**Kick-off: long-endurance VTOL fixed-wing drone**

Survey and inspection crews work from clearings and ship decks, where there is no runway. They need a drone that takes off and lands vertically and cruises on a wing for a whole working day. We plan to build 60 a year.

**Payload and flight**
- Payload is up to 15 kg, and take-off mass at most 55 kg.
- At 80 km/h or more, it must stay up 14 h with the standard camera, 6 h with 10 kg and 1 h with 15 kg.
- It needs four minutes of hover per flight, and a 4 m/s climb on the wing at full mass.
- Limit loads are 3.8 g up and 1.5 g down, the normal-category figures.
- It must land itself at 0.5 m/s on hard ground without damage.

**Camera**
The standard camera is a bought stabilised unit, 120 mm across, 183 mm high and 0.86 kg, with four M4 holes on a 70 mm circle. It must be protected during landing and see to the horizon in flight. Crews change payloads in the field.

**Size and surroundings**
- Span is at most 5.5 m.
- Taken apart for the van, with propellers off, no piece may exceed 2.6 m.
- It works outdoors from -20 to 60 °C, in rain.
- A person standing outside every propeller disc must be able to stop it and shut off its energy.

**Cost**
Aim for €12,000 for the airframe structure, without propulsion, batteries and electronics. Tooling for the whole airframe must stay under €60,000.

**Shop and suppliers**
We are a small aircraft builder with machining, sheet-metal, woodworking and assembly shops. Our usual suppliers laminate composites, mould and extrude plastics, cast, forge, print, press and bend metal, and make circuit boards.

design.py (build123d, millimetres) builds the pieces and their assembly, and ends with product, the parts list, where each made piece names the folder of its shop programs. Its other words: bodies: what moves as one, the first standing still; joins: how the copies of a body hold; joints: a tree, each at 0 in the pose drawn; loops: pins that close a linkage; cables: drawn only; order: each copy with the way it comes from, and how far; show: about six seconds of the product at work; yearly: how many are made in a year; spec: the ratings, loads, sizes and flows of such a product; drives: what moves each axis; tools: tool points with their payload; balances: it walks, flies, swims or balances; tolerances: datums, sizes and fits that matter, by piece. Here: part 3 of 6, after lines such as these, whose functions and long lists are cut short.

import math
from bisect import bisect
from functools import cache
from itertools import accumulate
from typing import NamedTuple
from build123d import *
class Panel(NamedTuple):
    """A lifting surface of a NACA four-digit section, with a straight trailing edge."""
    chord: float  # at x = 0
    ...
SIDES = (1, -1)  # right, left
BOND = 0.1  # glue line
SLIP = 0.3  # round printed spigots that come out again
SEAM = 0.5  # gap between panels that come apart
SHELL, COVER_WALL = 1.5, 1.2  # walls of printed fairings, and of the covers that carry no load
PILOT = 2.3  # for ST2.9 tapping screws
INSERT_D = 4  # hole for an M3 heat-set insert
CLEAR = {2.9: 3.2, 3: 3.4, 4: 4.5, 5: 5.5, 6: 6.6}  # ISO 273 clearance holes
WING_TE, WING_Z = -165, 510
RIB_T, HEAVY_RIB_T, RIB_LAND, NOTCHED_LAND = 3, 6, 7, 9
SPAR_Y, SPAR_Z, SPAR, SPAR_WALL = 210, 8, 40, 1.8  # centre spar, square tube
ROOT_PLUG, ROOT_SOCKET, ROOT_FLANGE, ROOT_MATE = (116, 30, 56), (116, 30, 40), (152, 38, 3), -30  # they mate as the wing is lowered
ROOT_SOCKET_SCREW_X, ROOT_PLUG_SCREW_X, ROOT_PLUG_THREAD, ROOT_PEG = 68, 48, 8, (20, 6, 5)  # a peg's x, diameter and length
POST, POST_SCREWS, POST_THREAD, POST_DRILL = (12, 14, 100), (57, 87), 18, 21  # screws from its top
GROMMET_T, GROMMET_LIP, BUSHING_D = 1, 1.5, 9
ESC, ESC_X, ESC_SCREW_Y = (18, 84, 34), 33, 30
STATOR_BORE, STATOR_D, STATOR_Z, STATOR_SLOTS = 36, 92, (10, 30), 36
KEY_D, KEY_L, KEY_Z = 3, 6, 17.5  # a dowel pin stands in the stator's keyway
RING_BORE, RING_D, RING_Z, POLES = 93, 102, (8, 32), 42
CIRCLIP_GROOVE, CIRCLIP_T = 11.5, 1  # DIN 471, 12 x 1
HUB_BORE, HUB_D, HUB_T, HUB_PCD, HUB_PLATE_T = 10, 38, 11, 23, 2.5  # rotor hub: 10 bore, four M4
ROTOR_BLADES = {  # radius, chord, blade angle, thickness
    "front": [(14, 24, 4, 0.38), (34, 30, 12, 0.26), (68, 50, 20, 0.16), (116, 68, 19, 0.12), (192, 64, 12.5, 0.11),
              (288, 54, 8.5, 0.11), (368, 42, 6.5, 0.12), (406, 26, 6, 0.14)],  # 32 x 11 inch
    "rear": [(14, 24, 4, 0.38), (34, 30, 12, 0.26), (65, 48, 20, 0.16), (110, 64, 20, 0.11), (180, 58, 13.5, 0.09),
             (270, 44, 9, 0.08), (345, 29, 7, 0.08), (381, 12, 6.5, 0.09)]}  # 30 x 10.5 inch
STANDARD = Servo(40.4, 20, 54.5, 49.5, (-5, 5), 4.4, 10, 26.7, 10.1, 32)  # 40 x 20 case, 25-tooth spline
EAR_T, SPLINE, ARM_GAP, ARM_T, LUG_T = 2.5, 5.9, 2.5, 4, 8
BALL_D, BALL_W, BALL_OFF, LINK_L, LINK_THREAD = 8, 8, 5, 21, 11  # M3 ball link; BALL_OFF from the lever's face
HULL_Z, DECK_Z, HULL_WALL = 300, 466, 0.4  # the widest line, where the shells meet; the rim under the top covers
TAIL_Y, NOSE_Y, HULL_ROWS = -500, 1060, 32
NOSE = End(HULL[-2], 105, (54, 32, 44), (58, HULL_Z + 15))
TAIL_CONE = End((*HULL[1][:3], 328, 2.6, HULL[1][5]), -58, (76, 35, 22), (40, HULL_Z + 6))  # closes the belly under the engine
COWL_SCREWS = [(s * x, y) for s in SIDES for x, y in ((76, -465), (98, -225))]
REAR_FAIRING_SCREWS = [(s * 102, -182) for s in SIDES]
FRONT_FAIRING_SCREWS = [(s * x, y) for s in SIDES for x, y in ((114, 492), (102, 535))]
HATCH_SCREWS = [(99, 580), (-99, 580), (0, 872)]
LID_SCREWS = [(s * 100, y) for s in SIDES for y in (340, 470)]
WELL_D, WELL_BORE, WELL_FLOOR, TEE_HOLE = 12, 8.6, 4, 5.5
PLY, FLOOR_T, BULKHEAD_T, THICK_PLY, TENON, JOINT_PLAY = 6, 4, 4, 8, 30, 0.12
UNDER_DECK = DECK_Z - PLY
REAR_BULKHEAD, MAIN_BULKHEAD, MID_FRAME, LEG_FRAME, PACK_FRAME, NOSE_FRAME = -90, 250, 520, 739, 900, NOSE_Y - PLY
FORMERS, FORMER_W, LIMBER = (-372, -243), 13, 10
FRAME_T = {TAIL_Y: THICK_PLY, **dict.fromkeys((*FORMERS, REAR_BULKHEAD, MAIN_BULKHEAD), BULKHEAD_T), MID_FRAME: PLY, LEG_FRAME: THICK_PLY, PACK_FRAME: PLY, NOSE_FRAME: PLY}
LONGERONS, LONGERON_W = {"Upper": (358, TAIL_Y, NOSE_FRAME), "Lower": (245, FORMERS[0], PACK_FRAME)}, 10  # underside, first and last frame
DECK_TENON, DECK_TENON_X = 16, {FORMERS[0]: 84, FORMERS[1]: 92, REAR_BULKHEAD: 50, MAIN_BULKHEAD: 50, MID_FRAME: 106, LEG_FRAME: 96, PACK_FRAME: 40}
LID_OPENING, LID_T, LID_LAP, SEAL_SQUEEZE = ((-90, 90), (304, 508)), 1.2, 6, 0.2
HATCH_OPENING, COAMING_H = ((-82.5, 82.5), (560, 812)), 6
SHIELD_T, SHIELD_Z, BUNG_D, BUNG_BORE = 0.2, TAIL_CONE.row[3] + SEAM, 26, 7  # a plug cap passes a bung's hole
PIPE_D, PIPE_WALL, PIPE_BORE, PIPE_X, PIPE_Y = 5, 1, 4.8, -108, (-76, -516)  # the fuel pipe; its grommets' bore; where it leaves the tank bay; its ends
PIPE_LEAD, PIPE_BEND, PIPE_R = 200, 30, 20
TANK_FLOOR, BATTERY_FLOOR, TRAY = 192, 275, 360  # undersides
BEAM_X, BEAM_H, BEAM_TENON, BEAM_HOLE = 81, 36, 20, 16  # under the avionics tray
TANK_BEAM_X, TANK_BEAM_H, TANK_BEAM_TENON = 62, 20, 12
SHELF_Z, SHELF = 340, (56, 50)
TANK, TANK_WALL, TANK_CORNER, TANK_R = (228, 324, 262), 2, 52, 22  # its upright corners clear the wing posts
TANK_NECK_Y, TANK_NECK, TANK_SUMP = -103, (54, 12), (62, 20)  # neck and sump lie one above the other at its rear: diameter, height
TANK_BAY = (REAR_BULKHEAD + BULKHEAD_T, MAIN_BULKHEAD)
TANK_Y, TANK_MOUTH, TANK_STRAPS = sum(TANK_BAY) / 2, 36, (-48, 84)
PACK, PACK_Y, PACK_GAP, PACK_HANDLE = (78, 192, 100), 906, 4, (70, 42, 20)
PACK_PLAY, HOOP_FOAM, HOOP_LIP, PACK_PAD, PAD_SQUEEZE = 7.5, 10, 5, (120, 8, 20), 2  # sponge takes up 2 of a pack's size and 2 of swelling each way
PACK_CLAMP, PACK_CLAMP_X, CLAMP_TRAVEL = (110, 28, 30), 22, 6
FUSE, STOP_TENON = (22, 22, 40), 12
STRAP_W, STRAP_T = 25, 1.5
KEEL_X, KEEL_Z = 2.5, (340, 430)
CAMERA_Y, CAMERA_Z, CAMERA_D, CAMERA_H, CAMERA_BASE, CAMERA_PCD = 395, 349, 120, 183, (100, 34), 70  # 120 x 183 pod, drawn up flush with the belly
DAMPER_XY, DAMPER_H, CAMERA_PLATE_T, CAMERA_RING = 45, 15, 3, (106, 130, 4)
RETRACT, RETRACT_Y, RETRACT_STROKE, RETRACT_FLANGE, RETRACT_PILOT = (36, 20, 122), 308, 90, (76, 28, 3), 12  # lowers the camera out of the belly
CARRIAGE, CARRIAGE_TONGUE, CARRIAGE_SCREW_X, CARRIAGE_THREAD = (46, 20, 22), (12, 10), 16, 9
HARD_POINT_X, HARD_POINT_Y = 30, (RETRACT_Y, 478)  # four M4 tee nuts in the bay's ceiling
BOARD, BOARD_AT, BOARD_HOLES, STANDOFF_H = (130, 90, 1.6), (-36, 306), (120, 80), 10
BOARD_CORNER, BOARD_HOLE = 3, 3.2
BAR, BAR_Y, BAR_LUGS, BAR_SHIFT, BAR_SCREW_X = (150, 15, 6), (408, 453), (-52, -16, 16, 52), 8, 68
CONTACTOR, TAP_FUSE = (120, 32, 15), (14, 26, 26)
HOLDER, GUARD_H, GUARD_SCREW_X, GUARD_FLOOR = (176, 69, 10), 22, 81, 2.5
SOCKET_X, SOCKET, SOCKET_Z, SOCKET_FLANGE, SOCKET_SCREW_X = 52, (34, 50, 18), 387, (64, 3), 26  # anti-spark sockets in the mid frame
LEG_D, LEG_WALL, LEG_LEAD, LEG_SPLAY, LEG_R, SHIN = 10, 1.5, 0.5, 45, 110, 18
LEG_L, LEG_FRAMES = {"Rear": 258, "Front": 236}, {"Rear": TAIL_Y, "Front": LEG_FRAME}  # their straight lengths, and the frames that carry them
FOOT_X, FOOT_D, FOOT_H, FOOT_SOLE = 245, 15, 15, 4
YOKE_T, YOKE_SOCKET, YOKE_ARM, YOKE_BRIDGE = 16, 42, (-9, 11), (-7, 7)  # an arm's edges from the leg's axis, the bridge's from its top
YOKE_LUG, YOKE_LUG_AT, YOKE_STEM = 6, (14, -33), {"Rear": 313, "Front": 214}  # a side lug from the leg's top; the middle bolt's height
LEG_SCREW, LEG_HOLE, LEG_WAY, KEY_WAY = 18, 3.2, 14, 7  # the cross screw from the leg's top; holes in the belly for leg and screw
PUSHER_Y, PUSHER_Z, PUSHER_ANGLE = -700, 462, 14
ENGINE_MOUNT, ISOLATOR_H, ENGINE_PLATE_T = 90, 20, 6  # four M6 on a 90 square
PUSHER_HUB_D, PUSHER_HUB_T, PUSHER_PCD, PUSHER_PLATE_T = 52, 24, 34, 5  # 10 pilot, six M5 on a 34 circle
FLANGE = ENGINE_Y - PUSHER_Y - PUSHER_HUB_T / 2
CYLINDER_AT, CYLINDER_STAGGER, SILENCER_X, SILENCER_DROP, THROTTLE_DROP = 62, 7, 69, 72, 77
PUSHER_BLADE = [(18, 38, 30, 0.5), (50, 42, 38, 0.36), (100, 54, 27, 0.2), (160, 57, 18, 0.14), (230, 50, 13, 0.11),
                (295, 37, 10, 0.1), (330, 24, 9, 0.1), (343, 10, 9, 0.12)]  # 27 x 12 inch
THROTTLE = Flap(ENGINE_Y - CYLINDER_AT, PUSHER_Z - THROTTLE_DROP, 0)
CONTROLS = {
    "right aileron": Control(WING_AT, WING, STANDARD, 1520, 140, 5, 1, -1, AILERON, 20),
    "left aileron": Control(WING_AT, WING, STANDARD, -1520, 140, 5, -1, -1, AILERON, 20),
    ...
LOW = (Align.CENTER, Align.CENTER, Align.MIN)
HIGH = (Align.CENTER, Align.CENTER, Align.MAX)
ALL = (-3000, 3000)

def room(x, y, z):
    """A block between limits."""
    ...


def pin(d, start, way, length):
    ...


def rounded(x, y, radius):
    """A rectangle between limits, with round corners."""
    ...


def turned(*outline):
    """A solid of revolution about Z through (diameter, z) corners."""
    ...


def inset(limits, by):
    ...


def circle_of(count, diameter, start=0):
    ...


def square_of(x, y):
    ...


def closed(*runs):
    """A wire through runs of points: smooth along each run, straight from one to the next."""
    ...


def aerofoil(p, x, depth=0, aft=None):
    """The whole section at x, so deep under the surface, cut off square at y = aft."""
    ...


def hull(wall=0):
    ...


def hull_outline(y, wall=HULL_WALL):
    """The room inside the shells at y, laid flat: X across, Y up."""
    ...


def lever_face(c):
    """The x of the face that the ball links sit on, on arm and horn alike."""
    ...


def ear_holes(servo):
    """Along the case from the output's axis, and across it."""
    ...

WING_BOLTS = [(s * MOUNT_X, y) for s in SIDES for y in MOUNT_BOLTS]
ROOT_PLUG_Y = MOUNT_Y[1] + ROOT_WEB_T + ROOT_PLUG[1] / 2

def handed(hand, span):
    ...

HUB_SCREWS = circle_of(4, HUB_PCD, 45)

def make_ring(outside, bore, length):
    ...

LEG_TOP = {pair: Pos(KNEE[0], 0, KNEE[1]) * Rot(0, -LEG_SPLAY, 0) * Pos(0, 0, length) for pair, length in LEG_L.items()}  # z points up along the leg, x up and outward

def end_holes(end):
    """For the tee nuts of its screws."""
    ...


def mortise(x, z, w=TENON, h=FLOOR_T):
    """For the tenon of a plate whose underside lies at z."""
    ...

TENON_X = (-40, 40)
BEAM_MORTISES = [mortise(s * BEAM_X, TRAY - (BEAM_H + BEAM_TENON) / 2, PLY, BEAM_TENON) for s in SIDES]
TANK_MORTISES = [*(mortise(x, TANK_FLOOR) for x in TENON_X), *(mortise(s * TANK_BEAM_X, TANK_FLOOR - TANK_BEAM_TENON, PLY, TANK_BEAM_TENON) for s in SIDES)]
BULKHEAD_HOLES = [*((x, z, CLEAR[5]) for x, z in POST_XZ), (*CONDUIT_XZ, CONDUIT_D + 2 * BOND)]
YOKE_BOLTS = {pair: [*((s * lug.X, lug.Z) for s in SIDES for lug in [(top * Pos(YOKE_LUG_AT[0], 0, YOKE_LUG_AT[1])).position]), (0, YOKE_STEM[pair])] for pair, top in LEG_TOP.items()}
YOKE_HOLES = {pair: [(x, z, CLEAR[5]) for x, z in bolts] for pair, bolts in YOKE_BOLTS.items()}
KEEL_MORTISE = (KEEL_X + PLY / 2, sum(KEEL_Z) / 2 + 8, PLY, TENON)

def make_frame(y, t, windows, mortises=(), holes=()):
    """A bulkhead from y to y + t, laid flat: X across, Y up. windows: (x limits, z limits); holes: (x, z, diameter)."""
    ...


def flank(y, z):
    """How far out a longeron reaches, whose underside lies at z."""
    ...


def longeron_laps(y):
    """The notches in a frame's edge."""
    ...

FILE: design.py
def make_longeron(z, first, last):
    """Bonded to the flank all along, and halved into each frame."""
    edge = [(flank(y, z), y) for y in (first + (last + FRAME_T[last] - first) * k / 48 for k in range(49))]
    with BuildPart() as longeron:
        with BuildSketch():
            add(Face(closed([(x - LONGERON_W, y) for x, y in edge[::-1]], edge)))
            add([mortise(flank(y, z) - 1.5 * LONGERON_W, y, 2 * LONGERON_W, t) for y, t in FRAME_T.items() if first <= y <= last], mode=Mode.SUBTRACT)
        extrude(amount=RIB_T, dir=(0, 0, 1))
    return longeron.part


ISOLATORS = square_of(ENGINE_MOUNT / 2, ENGINE_MOUNT / 2)
FUEL_XZ, BUNGS = (-12, 340), {"right": (68, 441), "left": (-68, 441), "top": (0, 508)}
PIPE_XZ = (PIPE_X, FUEL_XZ[1])
THROTTLE_XZ = (lever_face(CONTROLS["throttle"]) + BALL_OFF, THROTTLE.z - STANDARD.arm * (1 + math.cos(math.radians(CONTROLS["throttle"].swing))) / 2)
THROTTLE_SLOT = Pos(THROTTLE_XZ) * SlotOverall(13.5, 6, 90)
FIREWALL_HOLES = [*((x, PUSHER_Z + z, CLEAR[6]) for x, z in ISOLATORS), (*FUEL_XZ, BUSHING_D), *((x, z, BUNG_D) for x, z in BUNGS.values())]


def make_firewall():
    return make_frame(TAIL_Y, THICK_PLY, [], [THROTTLE_SLOT, mortise(*KEEL_MORTISE), mortise(0, UNDER_DECK, 2 * TENON, PLY), *longeron_laps(TAIL_Y)], FIREWALL_HOLES + YOKE_HOLES["Rear"] + end_holes(TAIL_CONE))


def make_heat_shield():
    """Faces the firewall ahead of the engine and its silencers."""
    with BuildPart() as shield:
        add(make_frame(TAIL_Y, SHIELD_T, [], [THROTTLE_SLOT], FIREWALL_HOLES))
        add(room(ALL, (0, SHIELD_Z), ALL), mode=Mode.SUBTRACT)
    return shield.part


def make_former(y):
    """A U round the keel, tenoned into the deck; its limber hole lets the bay drain, and the front one carries the fuel pipe."""
    gap, knee = DECK_TENON_X[y] - DECK_TENON, UNDER_DECK - FORMER_W
    half = [(200, 0), (200, knee + gap - 200), (gap, knee), (gap, DECK_Z + 1)]
    pipes = [PIPE_XZ] * (y == FORMERS[1])
    with BuildSketch() as cuts:
        Polygon(*half, *[(-x, z) for x, z in half[::-1]], align=None)
        add(hull_outline(y, HULL_WALL + FORMER_W), mode=Mode.INTERSECT)
        for x, z in pipes:
            with Locations((x - BUSHING_D, z)):
                SlotCenterToCenter(2 * BUSHING_D, 2 * BUSHING_D + 2, mode=Mode.SUBTRACT)
        with Locations((0, hull_outline(y).bounding_box().min.Y)):
            Circle(LIMBER / 2)
    return make_frame(y, BULKHEAD_T, [], [*cuts.faces(), *longeron_laps(y)], [(*xz, BUSHING_D) for xz in pipes])


def make_rear_bulkhead():
    """It and the main bulkhead shut the tank bay off from the electrics, and carry the wing posts."""
    return make_frame(REAR_BULKHEAD, BULKHEAD_T, [], [mortise(*KEEL_MORTISE), *TANK_MORTISES, *longeron_laps(REAR_BULKHEAD)], [*BULKHEAD_HOLES, (*PIPE_XZ, BUSHING_D)])


def make_main_bulkhead():
    return make_frame(MAIN_BULKHEAD, BULKHEAD_T, [], [*BEAM_MORTISES, *TANK_MORTISES, *(mortise(x, TRAY, h=PLY) for x in TENON_X), *longeron_laps(MAIN_BULKHEAD)], BULKHEAD_HOLES)


SOCKET_SCREW_XS = [s * SOCKET_X + k * SOCKET_SCREW_X for s in SIDES for k in SIDES]


def make_mid_frame():
    sockets = [mortise(s * SOCKET_X, SOCKET_Z - SOCKET[2] / 2, SOCKET[0], SOCKET[2]) for s in SIDES]
    windows = [((-78, 78), (408, 446)), ((-122, 122), (292, 322)), ((-68, 68), (332, 350)), ((-98, 98), (196, 262)), *((handed(s, (92, 122)), (334, 436)) for s in SIDES)]
    tenons = [mortise(x, z, h=PLY) for x in TENON_X for z in (BATTERY_FLOOR, TRAY)]
    return make_frame(MID_FRAME, PLY, windows, [*sockets, *BEAM_MORTISES, *tenons, *longeron_laps(MID_FRAME)], [(x, SOCKET_Z, TEE_HOLE) for x in SOCKET_SCREW_XS])


PACK_HALF = PACK[0] + PACK_GAP / 2
PACK_X = [s * (PACK_GAP + PACK[0]) / 2 for s in SIDES]
NOSE_LEADS, NOSE_LEAD_D = (100, 400), 14  # their way past the packs


def make_leg_frame():
    """Open at the top: the packs slide through it on their floor."""
    ways = [(s * NOSE_LEADS[0], NOSE_LEADS[1], NOSE_LEAD_D) for s in SIDES]
    windows = [(handed(s, x), z) for s in SIDES for x, z in (((18, 70), (196, 228)), ((97, 112), (292, 380)))]
    return make_frame(LEG_FRAME, THICK_PLY, windows, [mortise(0, BATTERY_FLOOR + JOINT_PLAY, 2 * PACK_HALF + 12, 300), *longeron_laps(LEG_FRAME)], YOKE_HOLES["Front"] + ways)

def pack_hoop():
    with BuildSketch() as hoop:
        with Locations((0, BATTERY_FLOOR + PLY)):
            Rectangle(2 * (PACK_HALF + PACK_PLAY), PACK[2] + PACK_PLAY, align=(Align.CENTER, Align.MIN))
        fillet(hoop.vertices().group_by(Axis.Y)[-1], HOOP_FOAM + 2)
    return hoop.sketch


def make_pack_frame():
    """A hoop round floor and packs: it carries them, and its sponge lining keeps them from lifting."""
    return make_frame(PACK_FRAME, PLY, [((-62, 62), (401, 444)), ((-56, 56), (218, 260))], [pack_hoop(), mortise(0, BATTERY_FLOOR, 2 * PACK_HALF, PLY), *longeron_laps(PACK_FRAME)])


def make_nose_frame():
    return make_frame(NOSE_FRAME, PLY, [((-42, 42), (290, 330)), ((-26, 26), (350, 376))], [mortise(0, BATTERY_FLOOR, h=PLY), mortise(0, SHELF_Z), *longeron_laps(NOSE_FRAME)], end_holes(NOSE))


def make_nose_shelf():
    """Holds the satellite receiver and compass under the nose cover, clear of the packs and their leads."""
    with BuildPart() as shelf:
        with BuildSketch():
            add(rounded((-SHELF[0] / 2, SHELF[0] / 2), (NOSE_Y, NOSE_Y + SHELF[1]), 5))
            with Locations((0, NOSE_Y)):
                Rectangle(TENON, 2 * PLY)
        extrude(amount=FLOOR_T)
    return shelf.part


COVER_SCREWS = COWL_SCREWS + REAR_FAIRING_SCREWS + FRONT_FAIRING_SCREWS + HATCH_SCREWS
DECK_NUTS = COVER_SCREWS + LID_SCREWS + [(s * ROOT_SOCKET_SCREW_X, WING_TE + ROOT_PLUG_Y) for s in SIDES]


def make_deck_plate():
    """The flange under the top covers; the wing posts pass through it."""
    outline = (hull(HULL_WALL + BOND) & Face.make_rect(3000, 3000, Plane.XY.offset(DECK_Z))).face().moved(Pos(0, 0, -DECK_Z))
    with BuildPart() as plate:
        with BuildSketch():
            add(outline if outline.normal_at().Z > 0 else -outline)
            with Locations((0, TAIL_Y + THICK_PLY)):
                Rectangle(400, 200, align=(Align.CENTER, Align.MAX), mode=Mode.SUBTRACT)
                Rectangle(2 * TENON, 2 * THICK_PLY - 1)
            for half, y in ((64, (-476, FORMERS[0] - 6)), (84, (FORMERS[0] + 10, FORMERS[1] - 6)), (86, (FORMERS[1] + 10, -102))):
                add(rounded((-half, half), y, 16), mode=Mode.SUBTRACT)
            add(rounded(inset((-TANK[0] / 2, TANK[0] / 2), -2), inset(TANK_BAY, 4), TANK_CORNER + 2), mode=Mode.SUBTRACT)
            add([rounded(*opening, 16) for opening in (LID_OPENING, HATCH_OPENING)], mode=Mode.SUBTRACT)
            add([mortise(s * x, y, DECK_TENON, FRAME_T[y]) for y, x in DECK_TENON_X.items() for s in SIDES], mode=Mode.SUBTRACT)
            with Locations(*DECK_NUTS):
                Circle(TEE_HOLE / 2, mode=Mode.SUBTRACT)
            with Locations(*[(x - math.copysign(POST[0], x), WING_TE + y + math.copysign(POST[1], SPAR_Y - y)) for x, y in WING_BOLTS]):
                Rectangle(3 * POST[0] + SEAM, 3 * POST[1] + SEAM, mode=Mode.SUBTRACT)
            with Locations((0, WING_TE + ROOT_PLUG_Y)):
                RectangleRounded(ROOT_SOCKET[0] + SEAM, ROOT_SOCKET[1] + SEAM, 3, mode=Mode.SUBTRACT)
        extrude(amount=PLY)
    return plate.part


def make_avionics_lid():
    """Presses on the edge seal of its opening, and sheds the rain that runs in under the wing fairing; the deck's top is z = 0."""
    x, y = LID_OPENING
    with BuildPart() as lid:
        with BuildSketch(Plane.XY.offset(GROMMET_T - SEAL_SQUEEZE)):
            add(rounded(inset(x, -LID_LAP), inset(y, -LID_LAP), 16 + LID_LAP))
        extrude(amount=LID_T)
        with BuildSketch(Plane.XY.offset(GROMMET_T)):  # rim and ribs hang into the opening
            add(rounded(inset(x, 2), inset(y, 2), 14))
            with Locations((0, sum(y) / 2)):
                with GridLocations((x[1] - x[0] - 6) / 2, (y[1] - y[0] - 6) / 2, 2, 2):
                    RectangleRounded((x[1] - x[0] - 6) / 2 - 2, (y[1] - y[0] - 6) / 2 - 2, 12, mode=Mode.SUBTRACT)
        extrude(amount=-PLY)
        with Locations(*LID_SCREWS):
            Cylinder(WELL_D / 2, GROMMET_T + LID_LAP, align=LOW)
        with Locations(*[(x, y, WELL_FLOOR) for x, y in LID_SCREWS]):
            Cylinder(WELL_BORE / 2, LID_LAP, align=LOW, mode=Mode.SUBTRACT)
            Hole(CLEAR[4] / 2)
    return lid.part


def floor_outline(half, y0, y1, tenon=BULKHEAD_T):
    """Between two frames; where two floors share a frame, each at its own height."""
    with BuildSketch() as outline:
        with Locations((0, (y0 + y1) / 2)):
            Rectangle(2 * half, y1 - y0)
            with Locations(*[(x, 0) for x in TENON_X]):
                Rectangle(TENON, y1 - y0 + 2 * tenon)
    return outline.sketch


def make_tank_floor():
    with BuildPart() as floor:
        with BuildSketch():
            add(floor_outline(TANK[0] / 2 - TANK_R - FLOOR_T, *TANK_BAY))
            for y in ((-152, -62), (-34, 70), (98, 152)):  # between the straps; the sump hangs in the first
                add(rounded((-52, 52), [TANK_Y + v for v in y], 14), mode=Mode.SUBTRACT)
        extrude(amount=FLOOR_T)
    return floor.part


def make_tank_beam():
    """Carries the tank floor from bulkhead to bulkhead; the straps pass through its notches. Laid flat, X forward."""
    length = TANK_BAY[1] - TANK_BAY[0]
    with BuildPart() as beam:
        with BuildSketch():
            with Locations((TANK_Y, TANK_FLOOR)):
                Rectangle(length, TANK_BEAM_H, align=(Align.CENTER, Align.MAX))
                Rectangle(length + 2 * BULKHEAD_T, TANK_BEAM_TENON, align=(Align.CENTER, Align.MAX))
                with Locations(*[(y, 0) for y in TANK_STRAPS]):
                    Rectangle(STRAP_W + 2, 2 * STRAP_T + 1, mode=Mode.SUBTRACT)
        extrude(amount=PLY)
    return beam.part


DAMPERS = square_of(DAMPER_XY, DAMPER_XY)
CAMERA_SCREWS = circle_of(4, CAMERA_PCD)
BAY_Y = (MAIN_BULKHEAD + BULKHEAD_T, MID_FRAME)


def make_floor_beam():
    """Carries the avionics tray, and the payload that hangs under it, from frame to frame; laid flat, X forward."""
    with BuildPart() as beam:
        with BuildSketch():
            with Locations((sum(BAY_Y) / 2, TRAY - BEAM_H / 2)):
                Rectangle(BAY_Y[1] - BAY_Y[0], BEAM_H)
                Rectangle(BAY_Y[1] - BAY_Y[0] + 2 * BULKHEAD_T, BEAM_TENON)
                with GridLocations(2 * BEAM_HOLE, 0, 7, 1):
                    Circle(BEAM_HOLE / 2, mode=Mode.SUBTRACT)
        extrude(amount=PLY)
    return beam.part


CARRIAGE_Y, RING_TOP = RETRACT_Y + (RETRACT[1] + CARRIAGE[1]) / 2 + BOND, CAMERA_Z - DAMPER_H
CARRIAGE_SCREWS = [(s * CARRIAGE_SCREW_X, 0) for s in SIDES]


def make_camera_ring():
    """Screwed under the retract's carriage; the camera's plate stands on it by four dampers."""
    bore, outside, t = CAMERA_RING
    with BuildPart() as ring:
        with BuildSketch():
            Circle(outside / 2)
            with Locations(*DAMPERS):
                Circle(9)
            with Locations((0, CARRIAGE_Y - CAMERA_Y)):
                RectangleRounded(CARRIAGE[0], CARRIAGE[1] - 2 * SEAM, 3)
                with Locations(*CARRIAGE_SCREWS):
                    Circle(CLEAR[4] / 2, mode=Mode.SUBTRACT)
            Circle(bore / 2, mode=Mode.SUBTRACT)
            with Locations(*DAMPERS):
                Circle(CLEAR[4] / 2, mode=Mode.SUBTRACT)
        extrude(amount=t)
    return ring.part


def make_camera_plate():
    with BuildPart() as plate:
        with BuildSketch():
            RectangleRounded(2 * DAMPER_XY + 18, 2 * DAMPER_XY + 18, 9)
            with PolarLocations(DAMPER_XY + 56, 4):
                Circle(58, mode=Mode.SUBTRACT)
            with Locations(*DAMPERS, *CAMERA_SCREWS):
                Circle(CLEAR[4] / 2, mode=Mode.SUBTRACT)
            Circle(26, mode=Mode.SUBTRACT)
        extrude(amount=CAMERA_PLATE_T)
    return plate.part


BOARD_SCREWS = square_of(BOARD_HOLES[0] / 2, BOARD_HOLES[1] / 2)
HARD_POINTS = [(s * HARD_POINT_X, y) for y in HARD_POINT_Y for s in SIDES]
TRAY_WAY = (-106, 380)  # the leads of aerial and camera pass here


def make_avionics_tray():
    """Also the payload bay's ceiling: the camera's retract screws into two of its tee nuts from below, a heavier payload into all four."""
    with BuildPart() as tray:
        with BuildSketch():
            add(floor_outline(122, *BAY_Y))
            with Locations(BOARD_AT):
                with Locations(*BOARD_SCREWS):
                    Circle(CLEAR[3] / 2, mode=Mode.SUBTRACT)
            with Locations(*HARD_POINTS):
                Circle(TEE_HOLE / 2, mode=Mode.SUBTRACT)
            with Locations((0, RETRACT_Y)):
                Circle((RETRACT_PILOT + SLIP) / 2, mode=Mode.SUBTRACT)
            with Locations(TRAY_WAY):
                RectangleRounded(22, 44, 8, mode=Mode.SUBTRACT)
            windows = [((-46, 72), (356, 390)), ((-72, 72), inset(BAR_Y, -2)), ((-115, -90), (278, 334)), ((92, 115), (266, 394)), ((-72, -52), (268, 344)), ((52, 74), (276, 336))]
            add([rounded(x, y, 8) for x, y in windows], mode=Mode.SUBTRACT)
        extrude(amount=PLY)
    return tray.part


PACK_REAR, STOP_Y = PACK_Y - PACK[1] / 2, PACK_Y + PACK[1] / 2 + PACK_PAD[1] - PAD_SQUEEZE
CLAMP_SCREW_XY = [(s * PACK_CLAMP_X, PACK_REAR - PACK_CLAMP[1] + 12) for s in SIDES]


def make_battery_floor():
    """The packs slide along it, through the pack frame, to its front stop."""
    y0, half = MID_FRAME + PLY, PACK_HALF
    edge = [(half, y0), (half, STOP_Y + 12), (56, NOSE_FRAME), (TENON / 2, NOSE_FRAME), (TENON / 2, NOSE_Y - 0.5)]
    with BuildPart() as floor:
        with BuildSketch():
            Polygon(*edge, *[(-x, y) for x, y in edge[::-1]], align=None)
            with Locations(*[(x, y0) for x in TENON_X]):
                Rectangle(TENON, 2 * PLY)
            for x in TENON_X:
                add(mortise(x, STOP_Y, STOP_TENON, PLY), mode=Mode.SUBTRACT)
            add([rounded((s * 14, s * 66), y, 14) for s in SIDES for y in ((542, 626), (638, 728), (822, 888), (918, 992))], mode=Mode.SUBTRACT)
            with Locations(*CLAMP_SCREW_XY):
                Circle(TEE_HOLE / 2, mode=Mode.SUBTRACT)
        extrude(amount=PLY)
    return floor.part


def make_pack_clamp():
    """Pushed up to the packs and screwed down through its slots, straight under the hatch; the floor's top is z = 0."""
    (width, length, high), front = PACK_CLAMP, PACK_REAR
    with BuildPart() as clamp:
        add(room((-width / 2, width / 2), (front - length, front), (0, WELL_FLOOR)))
        add(room((-width / 2, width / 2), (front - 3, front), (0, high)))
        for x in (-width / 2 + 1.5, 0, width / 2 - 1.5):
            with BuildSketch(Plane.YZ.offset(x)):
                Polygon((front - length, WELL_FLOOR), (front - 3, WELL_FLOOR), (front - 3, high), align=None)
            extrude(amount=1.5, both=True)
        add(room(inset((-PACK_GAP / 2, PACK_GAP / 2), SLIP), (front - 3, front + length), (0, high)))  # keeps the packs apart
        with BuildSketch():
            with Locations(*CLAMP_SCREW_XY):
                SlotCenterToCenter(CLAMP_TRAVEL, CLEAR[4], 90)
        extrude(amount=WELL_FLOOR, mode=Mode.SUBTRACT)
    return clamp.part


def make_pack_stop():
    with BuildPart() as stop:
        with BuildSketch():
            add(rounded((-70, 70), (0, 36), 5))
            with Locations(*[(x, 0) for x in TENON_X]):
                Rectangle(STOP_TENON, 2 * PLY)
        extrude(amount=PLY)
    return stop.part


IGNITION, REGULATOR, IGNITION_Y = (26, 72, 46), (20, 60, 40), -330


def make_keel():
    """Carries the engine's thrust forward, and the throttle servo, ignition unit and regulator; laid flat, X forward."""
    c, y0 = CONTROLS["throttle"], TAIL_Y + THICK_PLY
    with BuildPart() as keel:
        with BuildSketch():
            with Locations(((y0 + REAR_BULKHEAD) / 2, sum(KEEL_Z) / 2 + 8)):
                Rectangle(REAR_BULKHEAD - y0, KEEL_Z[1] - KEEL_Z[0])
            add(Face(Wire.make_polygon([(y, KEEL_MORTISE[1] + z) for y, z in ((TAIL_Y + 0.5, 0), (TANK_BAY[0], 0), (TANK_BAY[0], TENON), (TAIL_Y + 0.5, TENON))])))
            with Locations((c.y, c.z)):
                with Locations((c.servo.axis - c.servo.length / 2, 0)):
                    Rectangle(c.servo.length + 0.5, c.servo.width + 0.5, mode=Mode.SUBTRACT)
                with Locations(*ear_holes(c.servo)):
                    Circle(1, mode=Mode.SUBTRACT)
            for y in ((-280, -200), (-184, -108)):
                add(rounded(y, (364, 422), 14), mode=Mode.SUBTRACT)
        extrude(amount=PLY)
    return keel.part


def tank_form(wall=0):
    with BuildPart() as tank:
        with BuildSketch(Plane.XY.offset(wall)):
            RectangleRounded(TANK[0] - 2 * wall, TANK[1] - 2 * wall, TANK_CORNER - wall)
        extrude(amount=TANK[2] - 2 * wall)
        fillet(tank.faces().filter_by(Axis.Z).edges(), TANK_R - wall)
        for (d, high), z, way in ((TANK_NECK, TANK[2] - wall, 1), (TANK_SUMP, wall, -1)):
            add(pin(d - 2 * wall, (0, TANK_NECK_Y, z), (0, 0, way), high))
        sump_rim, sump_root, neck_root, neck_rim = tank.edges().filter_by(GeomType.CIRCLE).filter_by(lambda edge: edge.is_closed).sort_by(Axis.Z)
        fillet([sump_rim, neck_rim], 7 - wall)
        fillet([sump_root, neck_root], 4 + wall)
    return tank.part


NECK_AT = (0, TANK_NECK_Y, TANK[2] + TANK_NECK[1])


def make_tank():
    """17.8 litres, on the centre of gravity. The fuel runs aft in climb and transition, into the sump that the pickup stands in."""
    with BuildPart() as tank:
        add(tank_form())
        add(tank_form(TANK_WALL), mode=Mode.SUBTRACT)
        with Locations(NECK_AT):
            Hole(TANK_MOUTH / 2, 2 * TANK_WALL)
    return tank.part


PIPE_SLANT = (FUEL_XZ[0] - PIPE_X - 2 * PIPE_R * (1 - math.cos(math.radians(PIPE_BEND)))) / math.sin(math.radians(PIPE_BEND))
PIPE_TAIL = PIPE_Y[0] - PIPE_Y[1] - PIPE_LEAD - PIPE_SLANT * math.cos(math.radians(PIPE_BEND)) - 2 * PIPE_R * math.sin(math.radians(PIPE_BEND))


def make_fuel_pipe():
    """Crosses the tail bay below its electrics, without a joint: its hoses go on in the tank bay and behind the firewall."""
    with BuildPart() as pipe:
        with BuildLine() as path:
            lead = PolarLine((PIPE_X, PIPE_Y[0]), PIPE_LEAD, -90)
            first = JernArc(lead @ 1, lead % 1, PIPE_R, PIPE_BEND)
            slant = PolarLine(first @ 1, PIPE_SLANT, PIPE_BEND - 90)
            second = JernArc(slant @ 1, slant % 1, PIPE_R, -PIPE_BEND)
            PolarLine(second @ 1, PIPE_TAIL, -90)
        with BuildSketch(Plane((PIPE_X, PIPE_Y[0], 0), z_dir=(0, -1, 0))):
            Circle(PIPE_D / 2)
            Circle(PIPE_D / 2 - PIPE_WALL, mode=Mode.SUBTRACT)
        sweep(path=path.line)
    return pipe.part


def make_leg(pair):
    """One tube from the yoke to the foot, hardened after bending."""
    with BuildPart() as leg:
        with BuildLine(Plane.XZ) as path:
            shin = Line((FOOT_X, FOOT_SOLE), (FOOT_X, FOOT_SOLE + SHIN))
            bend = JernArc(shin @ 1, shin % 1, LEG_R, LEG_SPLAY)
            PolarLine(bend @ 1, LEG_L[pair], 90 + LEG_SPLAY)
        with BuildSketch(Plane((FOOT_X, 0, FOOT_SOLE))):
            Circle(LEG_D / 2)
            Circle(LEG_D / 2 - LEG_WALL, mode=Mode.SUBTRACT)
        sweep(path=path.line)
        chamfer([face.outer_wire().edge() for face in leg.faces().filter_by(GeomType.PLANE)], LEG_LEAD)
        add(pin(LEG_HOLE, (-LEG_D, 0, -LEG_SCREW), (1, 0, 0), 2 * LEG_D).moved(LEG_TOP[pair]), mode=Mode.SUBTRACT)
    return leg.part


YOKE_AT = {pair: [Rot(-90, 0, 0) * Pos(0, -YOKE_T / 2, 0) * Rot(0, 0, turn) * top for turn in (0, 180)] for pair, top in LEG_TOP.items()}  # the legs' tops, in the yoke laid flat
YOKE_BORE = LEG_D + 2 * BOND


def make_leg_yoke(pair):
    """Holds a pair of legs, so that their moments cancel in metal; laid flat, Y up."""
    slope, level = math.tan(math.radians(LEG_SPLAY)), LEG_TOP[pair].position.Z
    mouth = [(YOKE_AT[pair][0] * Pos(edge, 0, -YOKE_SOCKET)).position for edge in YOKE_ARM]
    low, top = ((corner.X - (level + z - corner.Y) * slope, level + z) for corner, z in zip(mouth, YOKE_BRIDGE))
    half = [low, *((corner.X, corner.Y) for corner in mouth), top]
    with BuildPart() as yoke:
        with BuildSketch():
            Polygon(*half, *[(-x, z) for x, z in half[::-1]], align=None)
            with Locations((0, (level + YOKE_STEM[pair]) / 2)):
                Rectangle(2 * YOKE_LUG, abs(level - YOKE_STEM[pair]))
            with Locations(*YOKE_BOLTS[pair]):
                Circle(YOKE_LUG)
                Circle(2.5, mode=Mode.SUBTRACT)  # M5
        extrude(amount=YOKE_T)
        for at in YOKE_AT[pair]:
            add(turned((0, -YOKE_SOCKET), (YOKE_BORE, -YOKE_SOCKET), (YOKE_BORE, 0), (0, 0.3 * YOKE_BORE)).moved(at), mode=Mode.SUBTRACT)
            for d, way, length in ((CLEAR[3], -1, -YOKE_ARM[0]), (3, 1, YOKE_ARM[1])):  # M3
                add(pin(d, (0, 0, -LEG_SCREW), (way, 0, 0), length).moved(at), mode=Mode.SUBTRACT)
    return yoke.part


def make_bus_bar():
    """Insulated by an epoxy coat, but for the faces that the lugs bear on."""
    with BuildPart() as bar:
        with BuildSketch():
            RectangleRounded(*BAR[:2], 3)
            with Locations(*[(x, 0) for x in BAR_LUGS]):
                Circle(2.5, mode=Mode.SUBTRACT)  # M5
            with Locations(*[(s * BAR_SCREW_X, 0) for s in SIDES]):
                Circle(CLEAR[3] / 2, mode=Mode.SUBTRACT)
        extrude(amount=BAR[2])
    return bar.part


BAR_XY = [(-BAR_SHIFT, BAR_Y[0]), (BAR_SHIFT, BAR_Y[1])]  # the contactor in the plus line, the bus bar in the minus line
GUARD_SCREWS = [(s * GUARD_SCREW_X, sum(BAR_Y) / 2) for s in SIDES]


def make_bar_holder():
    with BuildPart() as holder:
        with BuildSketch():
            with Locations((0, sum(BAR_Y) / 2)):
                RectangleRounded(*HOLDER[:2], 5)
                RectangleRounded(HOLDER[0] - 24, BAR_Y[1] - BAR_Y[0] - BAR[1] - 2, 4, mode=Mode.SUBTRACT)
        extrude(amount=HOLDER[2])
        with Locations((BAR_XY[0][0], BAR_Y[0] + (CONTACTOR[1] - BAR[1]) / 2)):
            Box(CONTACTOR[0] + 2 * SLIP, CONTACTOR[1] + 2 * SLIP, HOLDER[2], align=LOW, mode=Mode.SUBTRACT)
        with Locations(*[(BAR_XY[1][0] + x, BAR_Y[1], HOLDER[2]) for x in BAR_LUGS]):
            Hole(6, HOLDER[2] - 2)
        for x0, y in BAR_XY:
            with Locations(*[(x0 + s * BAR_SCREW_X, y, HOLDER[2]) for s in SIDES]):
                Hole(PILOT / 2, HOLDER[2] - 2)
        with Locations(*[(x, y, HOLDER[2]) for x, y in GUARD_SCREWS]):
            Hole(PILOT / 2, HOLDER[2] - 2)
    return holder.part


def make_bar_guard():
    """Keeps tools off the bare lugs; the cables leave fore and aft."""
    with BuildPart() as guard:
        with Locations((0, sum(BAR_Y) / 2)):
            Box(*HOLDER[:2], GUARD_H + SHELL, align=LOW)
            Box(HOLDER[0] - 2 * SHELL, HOLDER[1], GUARD_H, align=LOW, mode=Mode.SUBTRACT)
        with Locations(*GUARD_SCREWS):
            Box(HOLDER[0] - 2 * GUARD_SCREW_X, 10, GUARD_H, align=LOW)
            Hole(CLEAR[2.9] / 2)
            with Locations((0, 0, GUARD_FLOOR)):
                Cylinder(3.5, GUARD_H, align=LOW, mode=Mode.SUBTRACT)
    return guard.part


def make_power_board():
    with BuildPart() as board:
        with BuildSketch():
            RectangleRounded(*BOARD[:2], BOARD_CORNER)
            with Locations(*BOARD_SCREWS):
                Circle(BOARD_HOLE / 2, mode=Mode.SUBTRACT)
        extrude(amount=BOARD[2])
    return board.part


# ---------------------------------------------------------------- Bought parts

HEADS = {"ISO4762": {3: (5.5, 3, 2.5), 4: (7, 4, 3), 5: (8.5, 5, 4), 6: (10, 6, 5)}, "ISO7380": {3: (5.7, 1.65, 2), 4: (7.6, 2.2, 2.5), 5: (9.5, 2.75, 3), 6: (10.5, 3.3, 4)}}  # diameter, height, key
NUTS = {3: (5.5, 2.4, 4), 4: (7, 3.2, 5), 5: (8, 4.7, 6.2), 6: (10, 5.2, 7)}  # ISO 10511: across flats, hexagon, whole height
THIN_NUTS = {3: (5.5, 1.5), 12: (18, 6)}  # ISO 4035: across flats, height
WASHERS = {4: (9, 4.3, 0.8), 5: (10, 5.3, 1), 6: (12, 6.4, 1.6)}  # ISO 7089


@cache
def make_standard(name):
    """A screw, nut, washer, insert, pin or stud by its name in the standards."""
    kind, size = name.split()
    d, length = ([float(n) for n in size.lstrip("M").split("x")] + [0])[:2]
    with BuildPart() as part:
        if kind in HEADS:
            head, high, key = HEADS[kind][d]
            crown = [(head, 0.9 * high), (0.9 * head, high)] if kind == "ISO4762" else [(head, 0.15 * high), (0.8 * head, 0.65 * high), (0.5 * head, high)]
            add(turned((0, -length), (0.76 * d, -length), (d, 0.12 * d - length), (d, 0), (head, 0), *crown, (0, high)))
            with BuildSketch(Plane.XY.offset(0.45 * high)):
                RegularPolygon(key / 2, 6, major_radius=False)
            extrude(amount=high, mode=Mode.SUBTRACT)
        elif kind == "TAPPING":
            add(turned((0, -length), (0.6, -length), (d, 0.8 * d - length), (d, 0), (5.5, 0), (5.5, 1.3), (3.6, 2.4), (0, 2.4)))
            with Locations((0, 0, 2.4), Location((0, 0, 2.4), (0, 0, 90))):
                Box(2.8, 0.6, 2.4, mode=Mode.SUBTRACT)
        elif kind == "ISO10511":
            flats, hexagon, high = NUTS[d]
            with BuildSketch():
                RegularPolygon(flats / 2, 6, major_radius=False)
            extrude(amount=hexagon)
            add(turned((0, hexagon), (0.94 * flats, hexagon), (0.8 * flats, high), (0, high)))
            Hole(d / 2)
        elif kind == "ISO4035":
            with BuildSketch():
                RegularPolygon(THIN_NUTS[d][0] / 2, 6, major_radius=False)
                Circle(d / 2, mode=Mode.SUBTRACT)
            extrude(amount=THIN_NUTS[d][1])
        elif kind == "INSERT":
            Cylinder(INSERT_D / 2, length, align=HIGH)
            Hole(d / 2)
        elif kind == "ISO2338":
            Cylinder(d / 2, length, align=LOW)
            chamfer(part.edges().filter_by(GeomType.CIRCLE), 0.1 * d)
        elif kind == "ISO7089":
            add(make_ring(*WASHERS[d]))
        else:
            Cylinder(d / 2, length, align=HIGH)
    return part.part


TEE_BARREL = 5.8


def make_tee_nut():
    with BuildPart() as nut:
        Cylinder(7.5, 1.1, align=LOW)
        Cylinder(5.3 / 2, TEE_BARREL, align=HIGH)
        Hole(2)
    return nut.part


STANDOFF_M, STANDOFF_AF = 3, 5.5


def make_standoff():
    with BuildPart() as standoff:
        Cylinder(0.59 * STANDOFF_AF, STANDOFF_H, align=LOW)
        chamfer(standoff.edges().filter_by(GeomType.CIRCLE), 0.08 * STANDOFF_AF)  # turned ends, which cut the hexagon's corners
        with BuildSketch():
            RegularPolygon(STANDOFF_AF / 2, 6, major_radius=False, rotation=30)
        extrude(amount=STANDOFF_H, mode=Mode.INTERSECT)
        Cylinder(STANDOFF_M / 2, STANDOFF_H, align=LOW, mode=Mode.SUBTRACT)
    return standoff.part


CLIP_LUG, CLIP_B, CLIP_HOLE, CLIP_WIDE, CLIP_GAP = 3.3, 1.8, 1.7, 3.4, 3.3


def make_circlip():
    inner = CIRCLIP_GROOVE / 2  # it sits on the groove's floor
    across = CLIP_GAP / 2 + CLIP_WIDE / 2  # from the middle to a plier hole
    with BuildPart() as ring:
        with BuildSketch() as flat:
            with Locations((0, 0.2 * CLIP_B)):
                Circle(inner + 0.8 * CLIP_B)  # off centre: the ring thins towards its lugs
            with Locations((-across, -0.6 * inner), (across, -0.6 * inner)):
                Rectangle(CLIP_WIDE, inner + CLIP_LUG, align=(Align.CENTER, Align.MAX))
            Circle(inner + CLIP_LUG, mode=Mode.INTERSECT)
            Circle(inner, mode=Mode.SUBTRACT)
            Rectangle(CLIP_GAP, inner + 2 * CLIP_LUG, align=(Align.CENTER, Align.MAX), mode=Mode.SUBTRACT)
            fillet(flat.vertices(), 0.15 * CLIP_B)
            down = math.sqrt((inner + CLIP_LUG - CLIP_HOLE) ** 2 - across**2)
            with Locations((-across, -down), (across, -down)):
                Circle(CLIP_HOLE / 2, mode=Mode.SUBTRACT)  # for the pliers
        extrude(amount=CIRCLIP_T)
    return ring.part


YOKE_D, WINDING_D, END_TURNS = 68, 87, 3.4


def stator_slots():
    with BuildSketch() as slots:
        with PolarLocations((YOKE_D + WINDING_D) / 4, STATOR_SLOTS):
            Rectangle((WINDING_D - YOKE_D) / 2 - 1, 3.4)
    return slots.sketch


def make_stator_core():
    with BuildPart() as core:
        with BuildSketch(Plane.XY.offset(STATOR_Z[0])):
            Circle(STATOR_D / 2)
            Circle(STATOR_BORE / 2, mode=Mode.SUBTRACT)
            add(stator_slots(), mode=Mode.SUBTRACT)
            with Locations((STATOR_BORE / 2, 0)):
                Rectangle(4.6, KEY_D + 0.1, mode=Mode.SUBTRACT)  # keyway
            with PolarLocations(26, 8, 22.5):
                Circle(4.5, mode=Mode.SUBTRACT)
        extrude(amount=STATOR_Z[1] - STATOR_Z[0])
    return core.part


def make_windings():
    with BuildPart() as windings:
        with BuildSketch(Plane.XY.offset(STATOR_Z[0])):
            add(stator_slots())
        extrude(amount=STATOR_Z[1] - STATOR_Z[0])
        for z, way in zip(STATOR_Z, (-END_TURNS, END_TURNS)):
            add(turned((YOKE_D - 2, z), (WINDING_D + 1, z), (WINDING_D - 2, z + way), (YOKE_D + 1, z + way)))
    return windings.part


def make_magnet_ring():
    with BuildPart() as ring:
        with BuildSketch(Plane.XY.offset(RING_Z[0])):
            Circle(RING_D / 2)
            Circle(RING_BORE / 2, mode=Mode.SUBTRACT)
            with PolarLocations(RING_BORE / 2, POLES):
                Rectangle(5, 1.2, mode=Mode.SUBTRACT)
        extrude(amount=RING_Z[1] - RING_Z[0])
    return ring.part


def make_controller():
    with BuildPart() as controller:
        Box(*ESC, align=LOW)
        with Locations(*[(ESC[0] / 2, 0, z) for z in range(9, ESC[2] - 2, 4)]):
            Box(6, ESC[1] - 14, 2.2, mode=Mode.SUBTRACT)  # cooling fins
        with Locations((0, ESC_SCREW_Y, 0), (0, -ESC_SCREW_Y, 0)):
            Cylinder(1.5, 6, align=LOW, mode=Mode.SUBTRACT)
    return controller.part


@cache
def make_propeller(kind, hand=1):
    """Two blades along X that thrust along +Z; hand 1 turns anticlockwise seen from +Z."""
    if hand < 0:
        return mirror(make_propeller(kind), Plane.XZ)
    rows, d, t, screws, size = (PUSHER_BLADE, PUSHER_HUB_D, PUSHER_HUB_T, PUSHER_SCREWS, 5) if kind == "pusher" else (ROTOR_BLADES[kind], HUB_D, HUB_T, HUB_SCREWS, 4)
    blade = Solid.make_loft([aerofoil(Panel(c, 0, thick, 0.035, 0), 0).moved(Pos(r, 0, 0) * Rot(angle, 0, 0) * Pos(0, -0.58 * c, -0.03 * c)) for r, c, angle, thick in rows])
    with BuildPart() as propeller:
        Cylinder(d / 2, t)
        with PolarLocations(0, 2):
            add(blade)
        with Locations((0, 0, t / 2 + 10), (0, 0, -t / 2 - 10)):
            Cylinder(d / 2 + 3, 20, mode=Mode.SUBTRACT)
        Hole(HUB_BORE / 2)
        with Locations(*screws):
            Hole(CLEAR[size] / 2)
    return propeller.part


PUSHER_SCREWS = circle_of(6, PUSHER_PCD)
CASE_R, HEAD_X, CAP_X, INLET_AT, BARB = 40, 120, 138, 27, 10


def make_crankcase():
    with BuildPart() as case:
        with BuildSketch():
            for turn in (45, -45):
                SlotCenterToCenter(ENGINE_MOUNT * math.sqrt(2), 24, turn)
            with Locations(*ISOLATORS):
                Circle(CLEAR[6] / 2, mode=Mode.SUBTRACT)
        extrude(amount=ENGINE_PLATE_T)
        add(turned((0, 0), (66, 0), (66, 18), (76, 24), (76, 100), (44, 122), (38, FLANGE - 13), (0, FLANGE - 13)))
        for s in SIDES:
            add(room((s * 15, s * CASE_R), (-29, 29), inset((CYLINDER_AT + s * CYLINDER_STAGGER,) * 2, -29)))
        add(room((-21, 21), (-CASE_R, -15), inset((CYLINDER_AT,) * 2, -24)))
        with PolarLocations(0, 4, 45):
            with Locations(Location((21, 0, 122), (0, -20, 0))):
                Box(14, 4, 46)  # webs to the nose bearing
        add(pin(20.1, (0, 0, 20), (0, 0, 1), FLANGE), mode=Mode.SUBTRACT)
    return case.part


def make_crankshaft():
    with BuildPart() as shaft:
        add(turned((0, 21), (20, 21), (20, FLANGE - 12.5), (48, FLANGE - 12.5), (48, FLANGE), (HUB_BORE - 0.04, FLANGE), (HUB_BORE - 0.04, FLANGE + 29), (0, FLANGE + 29)))
        with Locations(*[(x, y, FLANGE) for x, y in PUSHER_SCREWS]):
            Hole(2.5, 12.5)
    return shaft.part


def make_cylinder():
    with BuildPart() as cylinder:
        add(pin(52, (CASE_R, 0, 0), (1, 0, 0), HEAD_X - CASE_R))
        for x in range(CASE_R + 12, HEAD_X, 6):
            with BuildSketch(Plane.YZ.offset(x)):
                RectangleRounded(68, 72, 16)
            extrude(amount=2)
        add(room((SILENCER_X - 15, SILENCER_X + 15), (-35, -20), (-20, 20)))  # exhaust port
    return cylinder.part


def make_plug_cap():
    with BuildPart() as cap:
        add(pin(18, (HEAD_X, 0, 0), (1, 0, 0), CAP_X - HEAD_X))
        with Locations((CAP_X, 0, 0)):
            Sphere(10)
        add(pin(13, (CAP_X, 0, 0), (0, 0, -1), 30))
    return cap.part


def make_carburettor():
    with BuildPart() as body:
        add(room((-18, 18), (-CASE_R, -THROTTLE_DROP - 18), (-18, 18)))
        add(turned((0, 0), (28, 0), (30, 14), (42, 23), (36, 23), (24, 12), (22, 2), (0, 2)).moved(Pos(0, -THROTTLE_DROP - 18, 0) * Rot(90, 0, 0)))
        add(room((-18, 0), (-THROTTLE_DROP, -THROTTLE_DROP + 18), (-32, -18)))  # pump cover
        add(pin(5, (FUEL_XZ[0], -THROTTLE_DROP, -INLET_AT), (0, -1, 0), BARB))
        add(pin(6.1, (-14, -THROTTLE_DROP, 0), (1, 0, 0), 40), mode=Mode.SUBTRACT)
    return body.part


def make_silencer():
    with BuildPart() as silencer:
        with Locations((0, -SILENCER_DROP, 0)):
            Cylinder(28, 92)
        fillet(silencer.edges().filter_by(GeomType.CIRCLE), 11)
        add(room((-13, 13), (-35, -50), (-12, 12)))
        add(pin(27, (0, -SILENCER_DROP, 10), (0, -1, 0), 106))
        add(pin(24, (0, -SILENCER_DROP - 30, 10), (0, -1, 0), 80), mode=Mode.SUBTRACT)
    return silencer.part


def make_buffer(d, high, thread, studs):
    """A rubber mount with a stud below, and a stud or a tapped hole above."""
    with BuildPart() as buffer:
        add(turned((0, -studs[0]), (thread, -studs[0]), (thread, 0), (d, 0), (d, 2), (d - 2, high / 2), (d, high - 2), (d, high), (thread, high), (thread, high + studs[1]), (0, high + studs[1])))
    return buffer.part


def make_servo(s):
    middle = s.axis - s.length / 2
    with BuildPart() as case:
        with Locations((middle, 0, -s.down)):
            Box(s.length, s.width, s.up + s.down, align=LOW)
        fillet(case.edges().filter_by(Axis.Z), 1)
        with BuildSketch():
            with Locations((middle, 0)):
                RectangleRounded(s.ears, s.width - 1, 1.5)
            with Locations(*ear_holes(s)):
                Circle(s.hole / 2, mode=Mode.SUBTRACT)
        extrude(amount=EAR_T)
        with Locations((0, 0, s.up)):
            Cylinder(6.5, 1.6, align=LOW)
            Cylinder(SPLINE / 2 + 0.05, 8, mode=Mode.SUBTRACT)
    return case.part

def make_lever(s, foot):
    """A splined shaft from z = foot, with an arm along X that is tapped M3."""
    with BuildPart() as lever:
        with BuildSketch(Plane.XY.offset(s.up + ARM_GAP)):
            Circle(5.5)
            SlotCenterPoint((s.arm / 2, 0), (s.arm, 0), 7)
            with Locations((s.arm, 0)):
                Circle(1.5, mode=Mode.SUBTRACT)
        extrude(amount=ARM_T)
        add(pin(SPLINE, (0, 0, foot), (0, 0, 1), s.up + ARM_GAP - foot))
    return lever.part


def make_link_eye():
    with BuildPart() as eye:
        Cylinder(6, 4.5)
        add(pin(6, (4.5, 0, 0), (1, 0, 0), LINK_L - 4.5))
        Sphere(BALL_D / 2 + 0.03, mode=Mode.SUBTRACT)
        add(pin(3, (LINK_THREAD, 0, 0), (1, 0, 0), LINK_L), mode=Mode.SUBTRACT)
    return eye.part


def make_link_ball():
    with BuildPart() as ball:
        Sphere(BALL_D / 2)
        add(room(ALL, ALL, (-3, BALL_W - BALL_OFF)), mode=Mode.INTERSECT)
        Cylinder(2.5, BALL_OFF, align=HIGH)
        Hole(1.55)
    return ball.part


EYE_D, EYE_W = 112, 84
EYE_Z = EYE_D / 2 - CAMERA_H
LENSES = [(-19, 0), (19, 0)]  # zoom and thermal


def make_camera_base():
    with BuildPart() as base:
        Cylinder(CAMERA_BASE[0] / 2, CAMERA_BASE[1], align=HIGH)
        with Locations(*CAMERA_SCREWS):
            Hole(2, 9)
        add(pin(30.1, (0, 0, -CAMERA_BASE[1]), (0, 0, 1), 20), mode=Mode.SUBTRACT)
    return base.part


def make_camera_yoke():
    top = -CAMERA_BASE[1] - 0.3
    with BuildPart() as yoke:
        with BuildSketch(Plane.YZ):
            Polygon((-60, top), (-60, top - 30), (-32, EYE_Z), (32, EYE_Z), (60, top - 30), (60, top), align=None)
            with Locations((0, EYE_Z)):
                Circle(32)
        extrude(amount=CAMERA_D / 2 - 1, both=True)
        Cylinder(CAMERA_D / 2, 2 * CAMERA_H, mode=Mode.INTERSECT)
        add(room((-EYE_W / 2 - 0.3, EYE_W / 2 + 0.3), ALL, (-CAMERA_H, EYE_Z + EYE_D / 2 + 2)), mode=Mode.SUBTRACT)
        add(pin(30, (0, 0, top), (0, 0, 1), 20))
        add(pin(20.1, (-EYE_W / 2 - 9, 0, EYE_Z), (1, 0, 0), EYE_W + 18), mode=Mode.SUBTRACT)
    return yoke.part


def make_camera_eye():
    with BuildPart() as eye:
        Sphere(EYE_D / 2)
        add(room((-EYE_W / 2, EYE_W / 2), (-EYE_D, 41), ALL), mode=Mode.INTERSECT)
        add(pin(20, (-EYE_W / 2 - 8, 0, 0), (1, 0, 0), EYE_W + 16))
        for x, z in LENSES:
            add(pin(32.1, (x, 37, z), (0, 1, 0), 10), mode=Mode.SUBTRACT)
    return eye.part


def make_retract():
    """The column hangs from its flange, whose top is z = 0; the carriage's tongue runs in its slot."""
    wide, deep = CARRIAGE_TONGUE
    with BuildPart() as column:
        Box(*RETRACT, align=HIGH)
        Box(*RETRACT_FLANGE, align=HIGH)
        fillet(column.edges().filter_by(Axis.Z), 2)
        with Locations(*[(s * HARD_POINT_X, 0) for s in SIDES]):
            Hole(CLEAR[4] / 2)
        add(make_puck(RETRACT_PILOT, RETRACT_FLANGE[2]))
        add(room(inset((-wide / 2, wide / 2), -BOND), (RETRACT[1] / 2 - deep, RETRACT[1]), (RING_TOP - RETRACT_STROKE - TRAY, RING_TOP + CARRIAGE[2] - TRAY)), mode=Mode.SUBTRACT)
    return column.part


def make_carriage():
    wide, deep = CARRIAGE_TONGUE
    with BuildPart() as carriage:
        add(make_box(CARRIAGE, 2))
        add(room((-wide / 2, wide / 2), (-CARRIAGE[1] / 2 - deep, 0), (0, CARRIAGE[2])))
        with Locations(*CARRIAGE_SCREWS):
            Cylinder(2, CARRIAGE_THREAD, align=LOW, mode=Mode.SUBTRACT)  # M4
    return carriage.part


def make_box(size, radius=3):
    """A cased unit that stands on z = 0."""
    with BuildPart() as case:
        Box(*size, align=LOW)
        fillet(case.edges().filter_by(Axis.Z), radius)
    return case.part


def make_pack():
    """It is drawn out by the webbing handle on its rear end."""
    wide, deep, high = PACK_HANDLE
    with BuildPart() as pack:
        Box(*PACK, align=LOW)
        fillet(pack.edges().filter_by(Axis.Y), 5)
        with BuildSketch(Plane.XY.offset(PACK[2] - 3)):
            with Locations((0, -PACK[1] / 2)):
                RectangleRounded(wide, 2 * deep, 14)
                RectangleRounded(wide - 2 * STRAP_T, 2 * (deep - STRAP_T), 14 - STRAP_T, mode=Mode.SUBTRACT)
        extrude(amount=-high)
    return pack.part


def make_hoop_lining():
    """Edge trim, drawn free; the packs squeeze its cushion by a quarter."""
    hoop = pack_hoop()
    section, frame = offset(hoop, HOOP_LIP) - offset(hoop, -HOOP_FOAM), offset(hoop, 2 * HOOP_LIP) - hoop
    with BuildPart() as lining:
        extrude(section.moved(Pos(0, 0, -HOOP_LIP)), amount=PLY + 2 * HOOP_LIP)
        extrude(frame, amount=PLY, mode=Mode.SUBTRACT)
        add(room(ALL, (0, BATTERY_FLOOR + PLY + HOOP_FOAM + 2), ALL), mode=Mode.SUBTRACT)
    return lining.part


def make_puck(d, high):
    with BuildPart() as puck:
        Cylinder(d / 2, high, align=LOW)
        chamfer(puck.edges().sort_by(Axis.Z)[-1], high / 4)
    return puck.part


def make_strap(width, below, above, radius):
    """Webbing round a floor, whose underside is its origin, and round what stands on it; it runs about Z."""
    def loop(grow):
        with BuildSketch() as sketch:
            with Locations((0, (below + above) / 2)):
                Rectangle(width + 2 * grow, below + above + 2 * grow)
            fillet(sketch.vertices().group_by(Axis.Y)[-1], radius + grow)
            fillet(sketch.vertices().group_by(Axis.Y)[0], radius + below + grow)
        return sketch.sketch

    with BuildPart() as strap:
        with BuildSketch():
            add(loop(STRAP_T))
            add(loop(0), mode=Mode.SUBTRACT)
        extrude(amount=STRAP_W / 2, both=True)
    return strap.part


STOPPER_TUBES = {"feed": (-6, -8, (-1, 0, 0)), "filler": (6, -8, (1, 0, 0)), "vent": (0, 8, (0, 1, 0))}  # x, y, the way its elbow points
STOPPER_TOP, ELBOW_L = 10, 14


def make_stopper():
    """An expanding bung, drawn as swollen in the neck. A stiff tube holds its felt pickup in the sump."""
    deep = NECK_AT[2] + TANK_SUMP[1] - TANK_WALL - 2
    with BuildPart() as stopper:
        add(turned((0, -10), (TANK_MOUTH, -10), (TANK_MOUTH + 4, -6), (TANK_MOUTH + 2, -TANK_WALL), (TANK_MOUTH + 2, 0), (TANK_MOUTH + 4, 0), (TANK_MOUTH + 4, 3), (0, 3)))
        for name, (x, y, way) in STOPPER_TUBES.items():
            add(pin(5, (x, y, STOPPER_TOP), (0, 0, -1), STOPPER_TOP + (deep if name == "feed" else 14)))
            with Locations((x, y, STOPPER_TOP)):
                Box(6, 6, 6)
            add(pin(5, (x, y, STOPPER_TOP), way, ELBOW_L))
        add(pin(14, (*STOPPER_TUBES["feed"][:2], -deep), (0, 0, 1), 10))
        for x, y, way in STOPPER_TUBES.values():
            add(pin(3.4, (x, y, STOPPER_TOP + 2), (0, 0, -1), STOPPER_TOP + 2 + deep), mode=Mode.SUBTRACT)
            add(pin(3, (x, y, STOPPER_TOP), way, ELBOW_L), mode=Mode.SUBTRACT)
    return stopper.part


SHANK_L, TAP_THREAD, TAP_PORT = 12, 12, 3.2


def make_fuel_tap():
    """Goes through its pad from outside; drawn open, with its lever pointing aft."""
    with BuildPart() as tap:
        add(turned((0, -SHANK_L), (TAP_THREAD, -SHANK_L), (TAP_THREAD, 0), (17, 0), (17, 3), (9, 3), (9, 6), (0, 6)))
        add(room((-20, 4), (-2, 2), (5, 11)))
        with Locations(*[(s * TAP_PORT, 0, -SHANK_L / 2) for s in SIDES]):
            Cylinder(2.1, SHANK_L / 2 + BARB, align=HIGH)
            Cylinder(1.4, SHANK_L / 2 + BARB, align=HIGH, mode=Mode.SUBTRACT)
        add(pin(3, (-TAP_PORT - 1.5, 0, -SHANK_L / 2), (1, 0, 0), 2 * TAP_PORT + 3), mode=Mode.SUBTRACT)
    return tap.part


def make_panel_nut():
    with BuildPart() as nut:
        with BuildSketch():
            RegularPolygon(4, 6, major_radius=False)
            Circle(3, mode=Mode.SUBTRACT)
        extrude(amount=2.5)
    return nut.part


def make_panel_fitting(kind):
    """Goes through the flank from outside, and bears on it at z = 0."""
    with BuildPart() as fitting:
        add(turned((0, -SHANK_L), (6, -SHANK_L), (6, 0), (10, 0), (10, 2), (0, 2)))
        if kind == "switch":
            add(turned((0, 2), (6, 2), (6, 5), (2.5, 5), (3.2, 13), (0, 14)))
        elif kind == "light":
            with Locations((0, 0, 2)):
                Sphere(4, arc_size1=0)
        elif kind == "nipple":
            add(turned((0, -SHANK_L - BARB), (3.8, -SHANK_L - BARB), (5, -SHANK_L - BARB / 2), (4.2, -SHANK_L - BARB / 2), (4.2, -SHANK_L), (0, -SHANK_L)))
            Hole(1.5)
        else:
            add(pin(9, (0, 0, 2), (0, 0, 1), 12))
            add(pin(12, (0, -7, 12), (0, 1, 0), 58))
    return fitting.part


LUG = (11, 2, 10, 26)  # palm's width and thickness, barrel, length from the hole
TERMINAL_HOLE, TERMINAL_D, TERMINAL_T, TERMINAL_REACH = 5.3, 9.5, 0.8, 7.3  # insulated ring terminal M5, 1.5 to 2.5 mm2
CRIMP_D, CRIMP_L, CRIMP_SLEEVE_D, CRIMP_SLEEVE_L = 4, 4.8, 4.9, 10.5


def make_ring_terminal():
    with BuildPart() as terminal:
        with BuildSketch():
            Circle(TERMINAL_D / 2)
            with Locations((TERMINAL_REACH / 2 - 0.1, 0)):
                Rectangle(TERMINAL_REACH - 0.2, 0.85 * CRIMP_D)
            Circle(TERMINAL_HOLE / 2, mode=Mode.SUBTRACT)
        extrude(amount=TERMINAL_T)
        with BuildSketch(Plane.YZ.offset(TERMINAL_REACH - 0.8)):
            with Locations((0, CRIMP_D / 2)):
                Circle(CRIMP_D / 2)
                Circle(CRIMP_D / 2 - TERMINAL_T, mode=Mode.SUBTRACT)
        extrude(amount=CRIMP_L)
    return terminal.part


def make_terminal_sleeve():
    with BuildPart() as sleeve:
        with BuildSketch(Plane.YZ.offset(TERMINAL_REACH)):
            with Locations((0, CRIMP_D / 2)):
                Circle(CRIMP_SLEEVE_D / 2)
                Circle(CRIMP_D / 2 + 0.03, mode=Mode.SUBTRACT)
        extrude(amount=CRIMP_SLEEVE_L)
        fillet(sleeve.edges().filter_by(GeomType.CIRCLE).group_by(Axis.X)[-1].sort_by(SortBy.RADIUS)[-1], 0.2)
    return sleeve.part


def make_lug():
    palm, t, barrel, length = LUG
    with BuildPart() as lug:
        with BuildSketch():
            SlotCenterPoint((0, 4), (0, 0), palm)
            Circle(2.65, mode=Mode.SUBTRACT)
        extrude(amount=t)
        add(pin(barrel, (0, 9, barrel / 2), (0, 1, 0), length - 9))
    return lug.part


def make_edging(opening, t, bore=None, high=GROMMET_T):
    """A rubber grommet round an opening in a plate of thickness t; high: its upper lip."""
    lip, bore = offset(opening, GROMMET_LIP), bore or offset(opening, -GROMMET_T)
    with BuildPart() as edging:
        extrude(opening - bore, amount=t)
        for z, amount in ((-GROMMET_T, GROMMET_T), (t, high)):
            extrude((lip - bore).moved(Pos(0, 0, z)), amount=amount)
    return edging.part
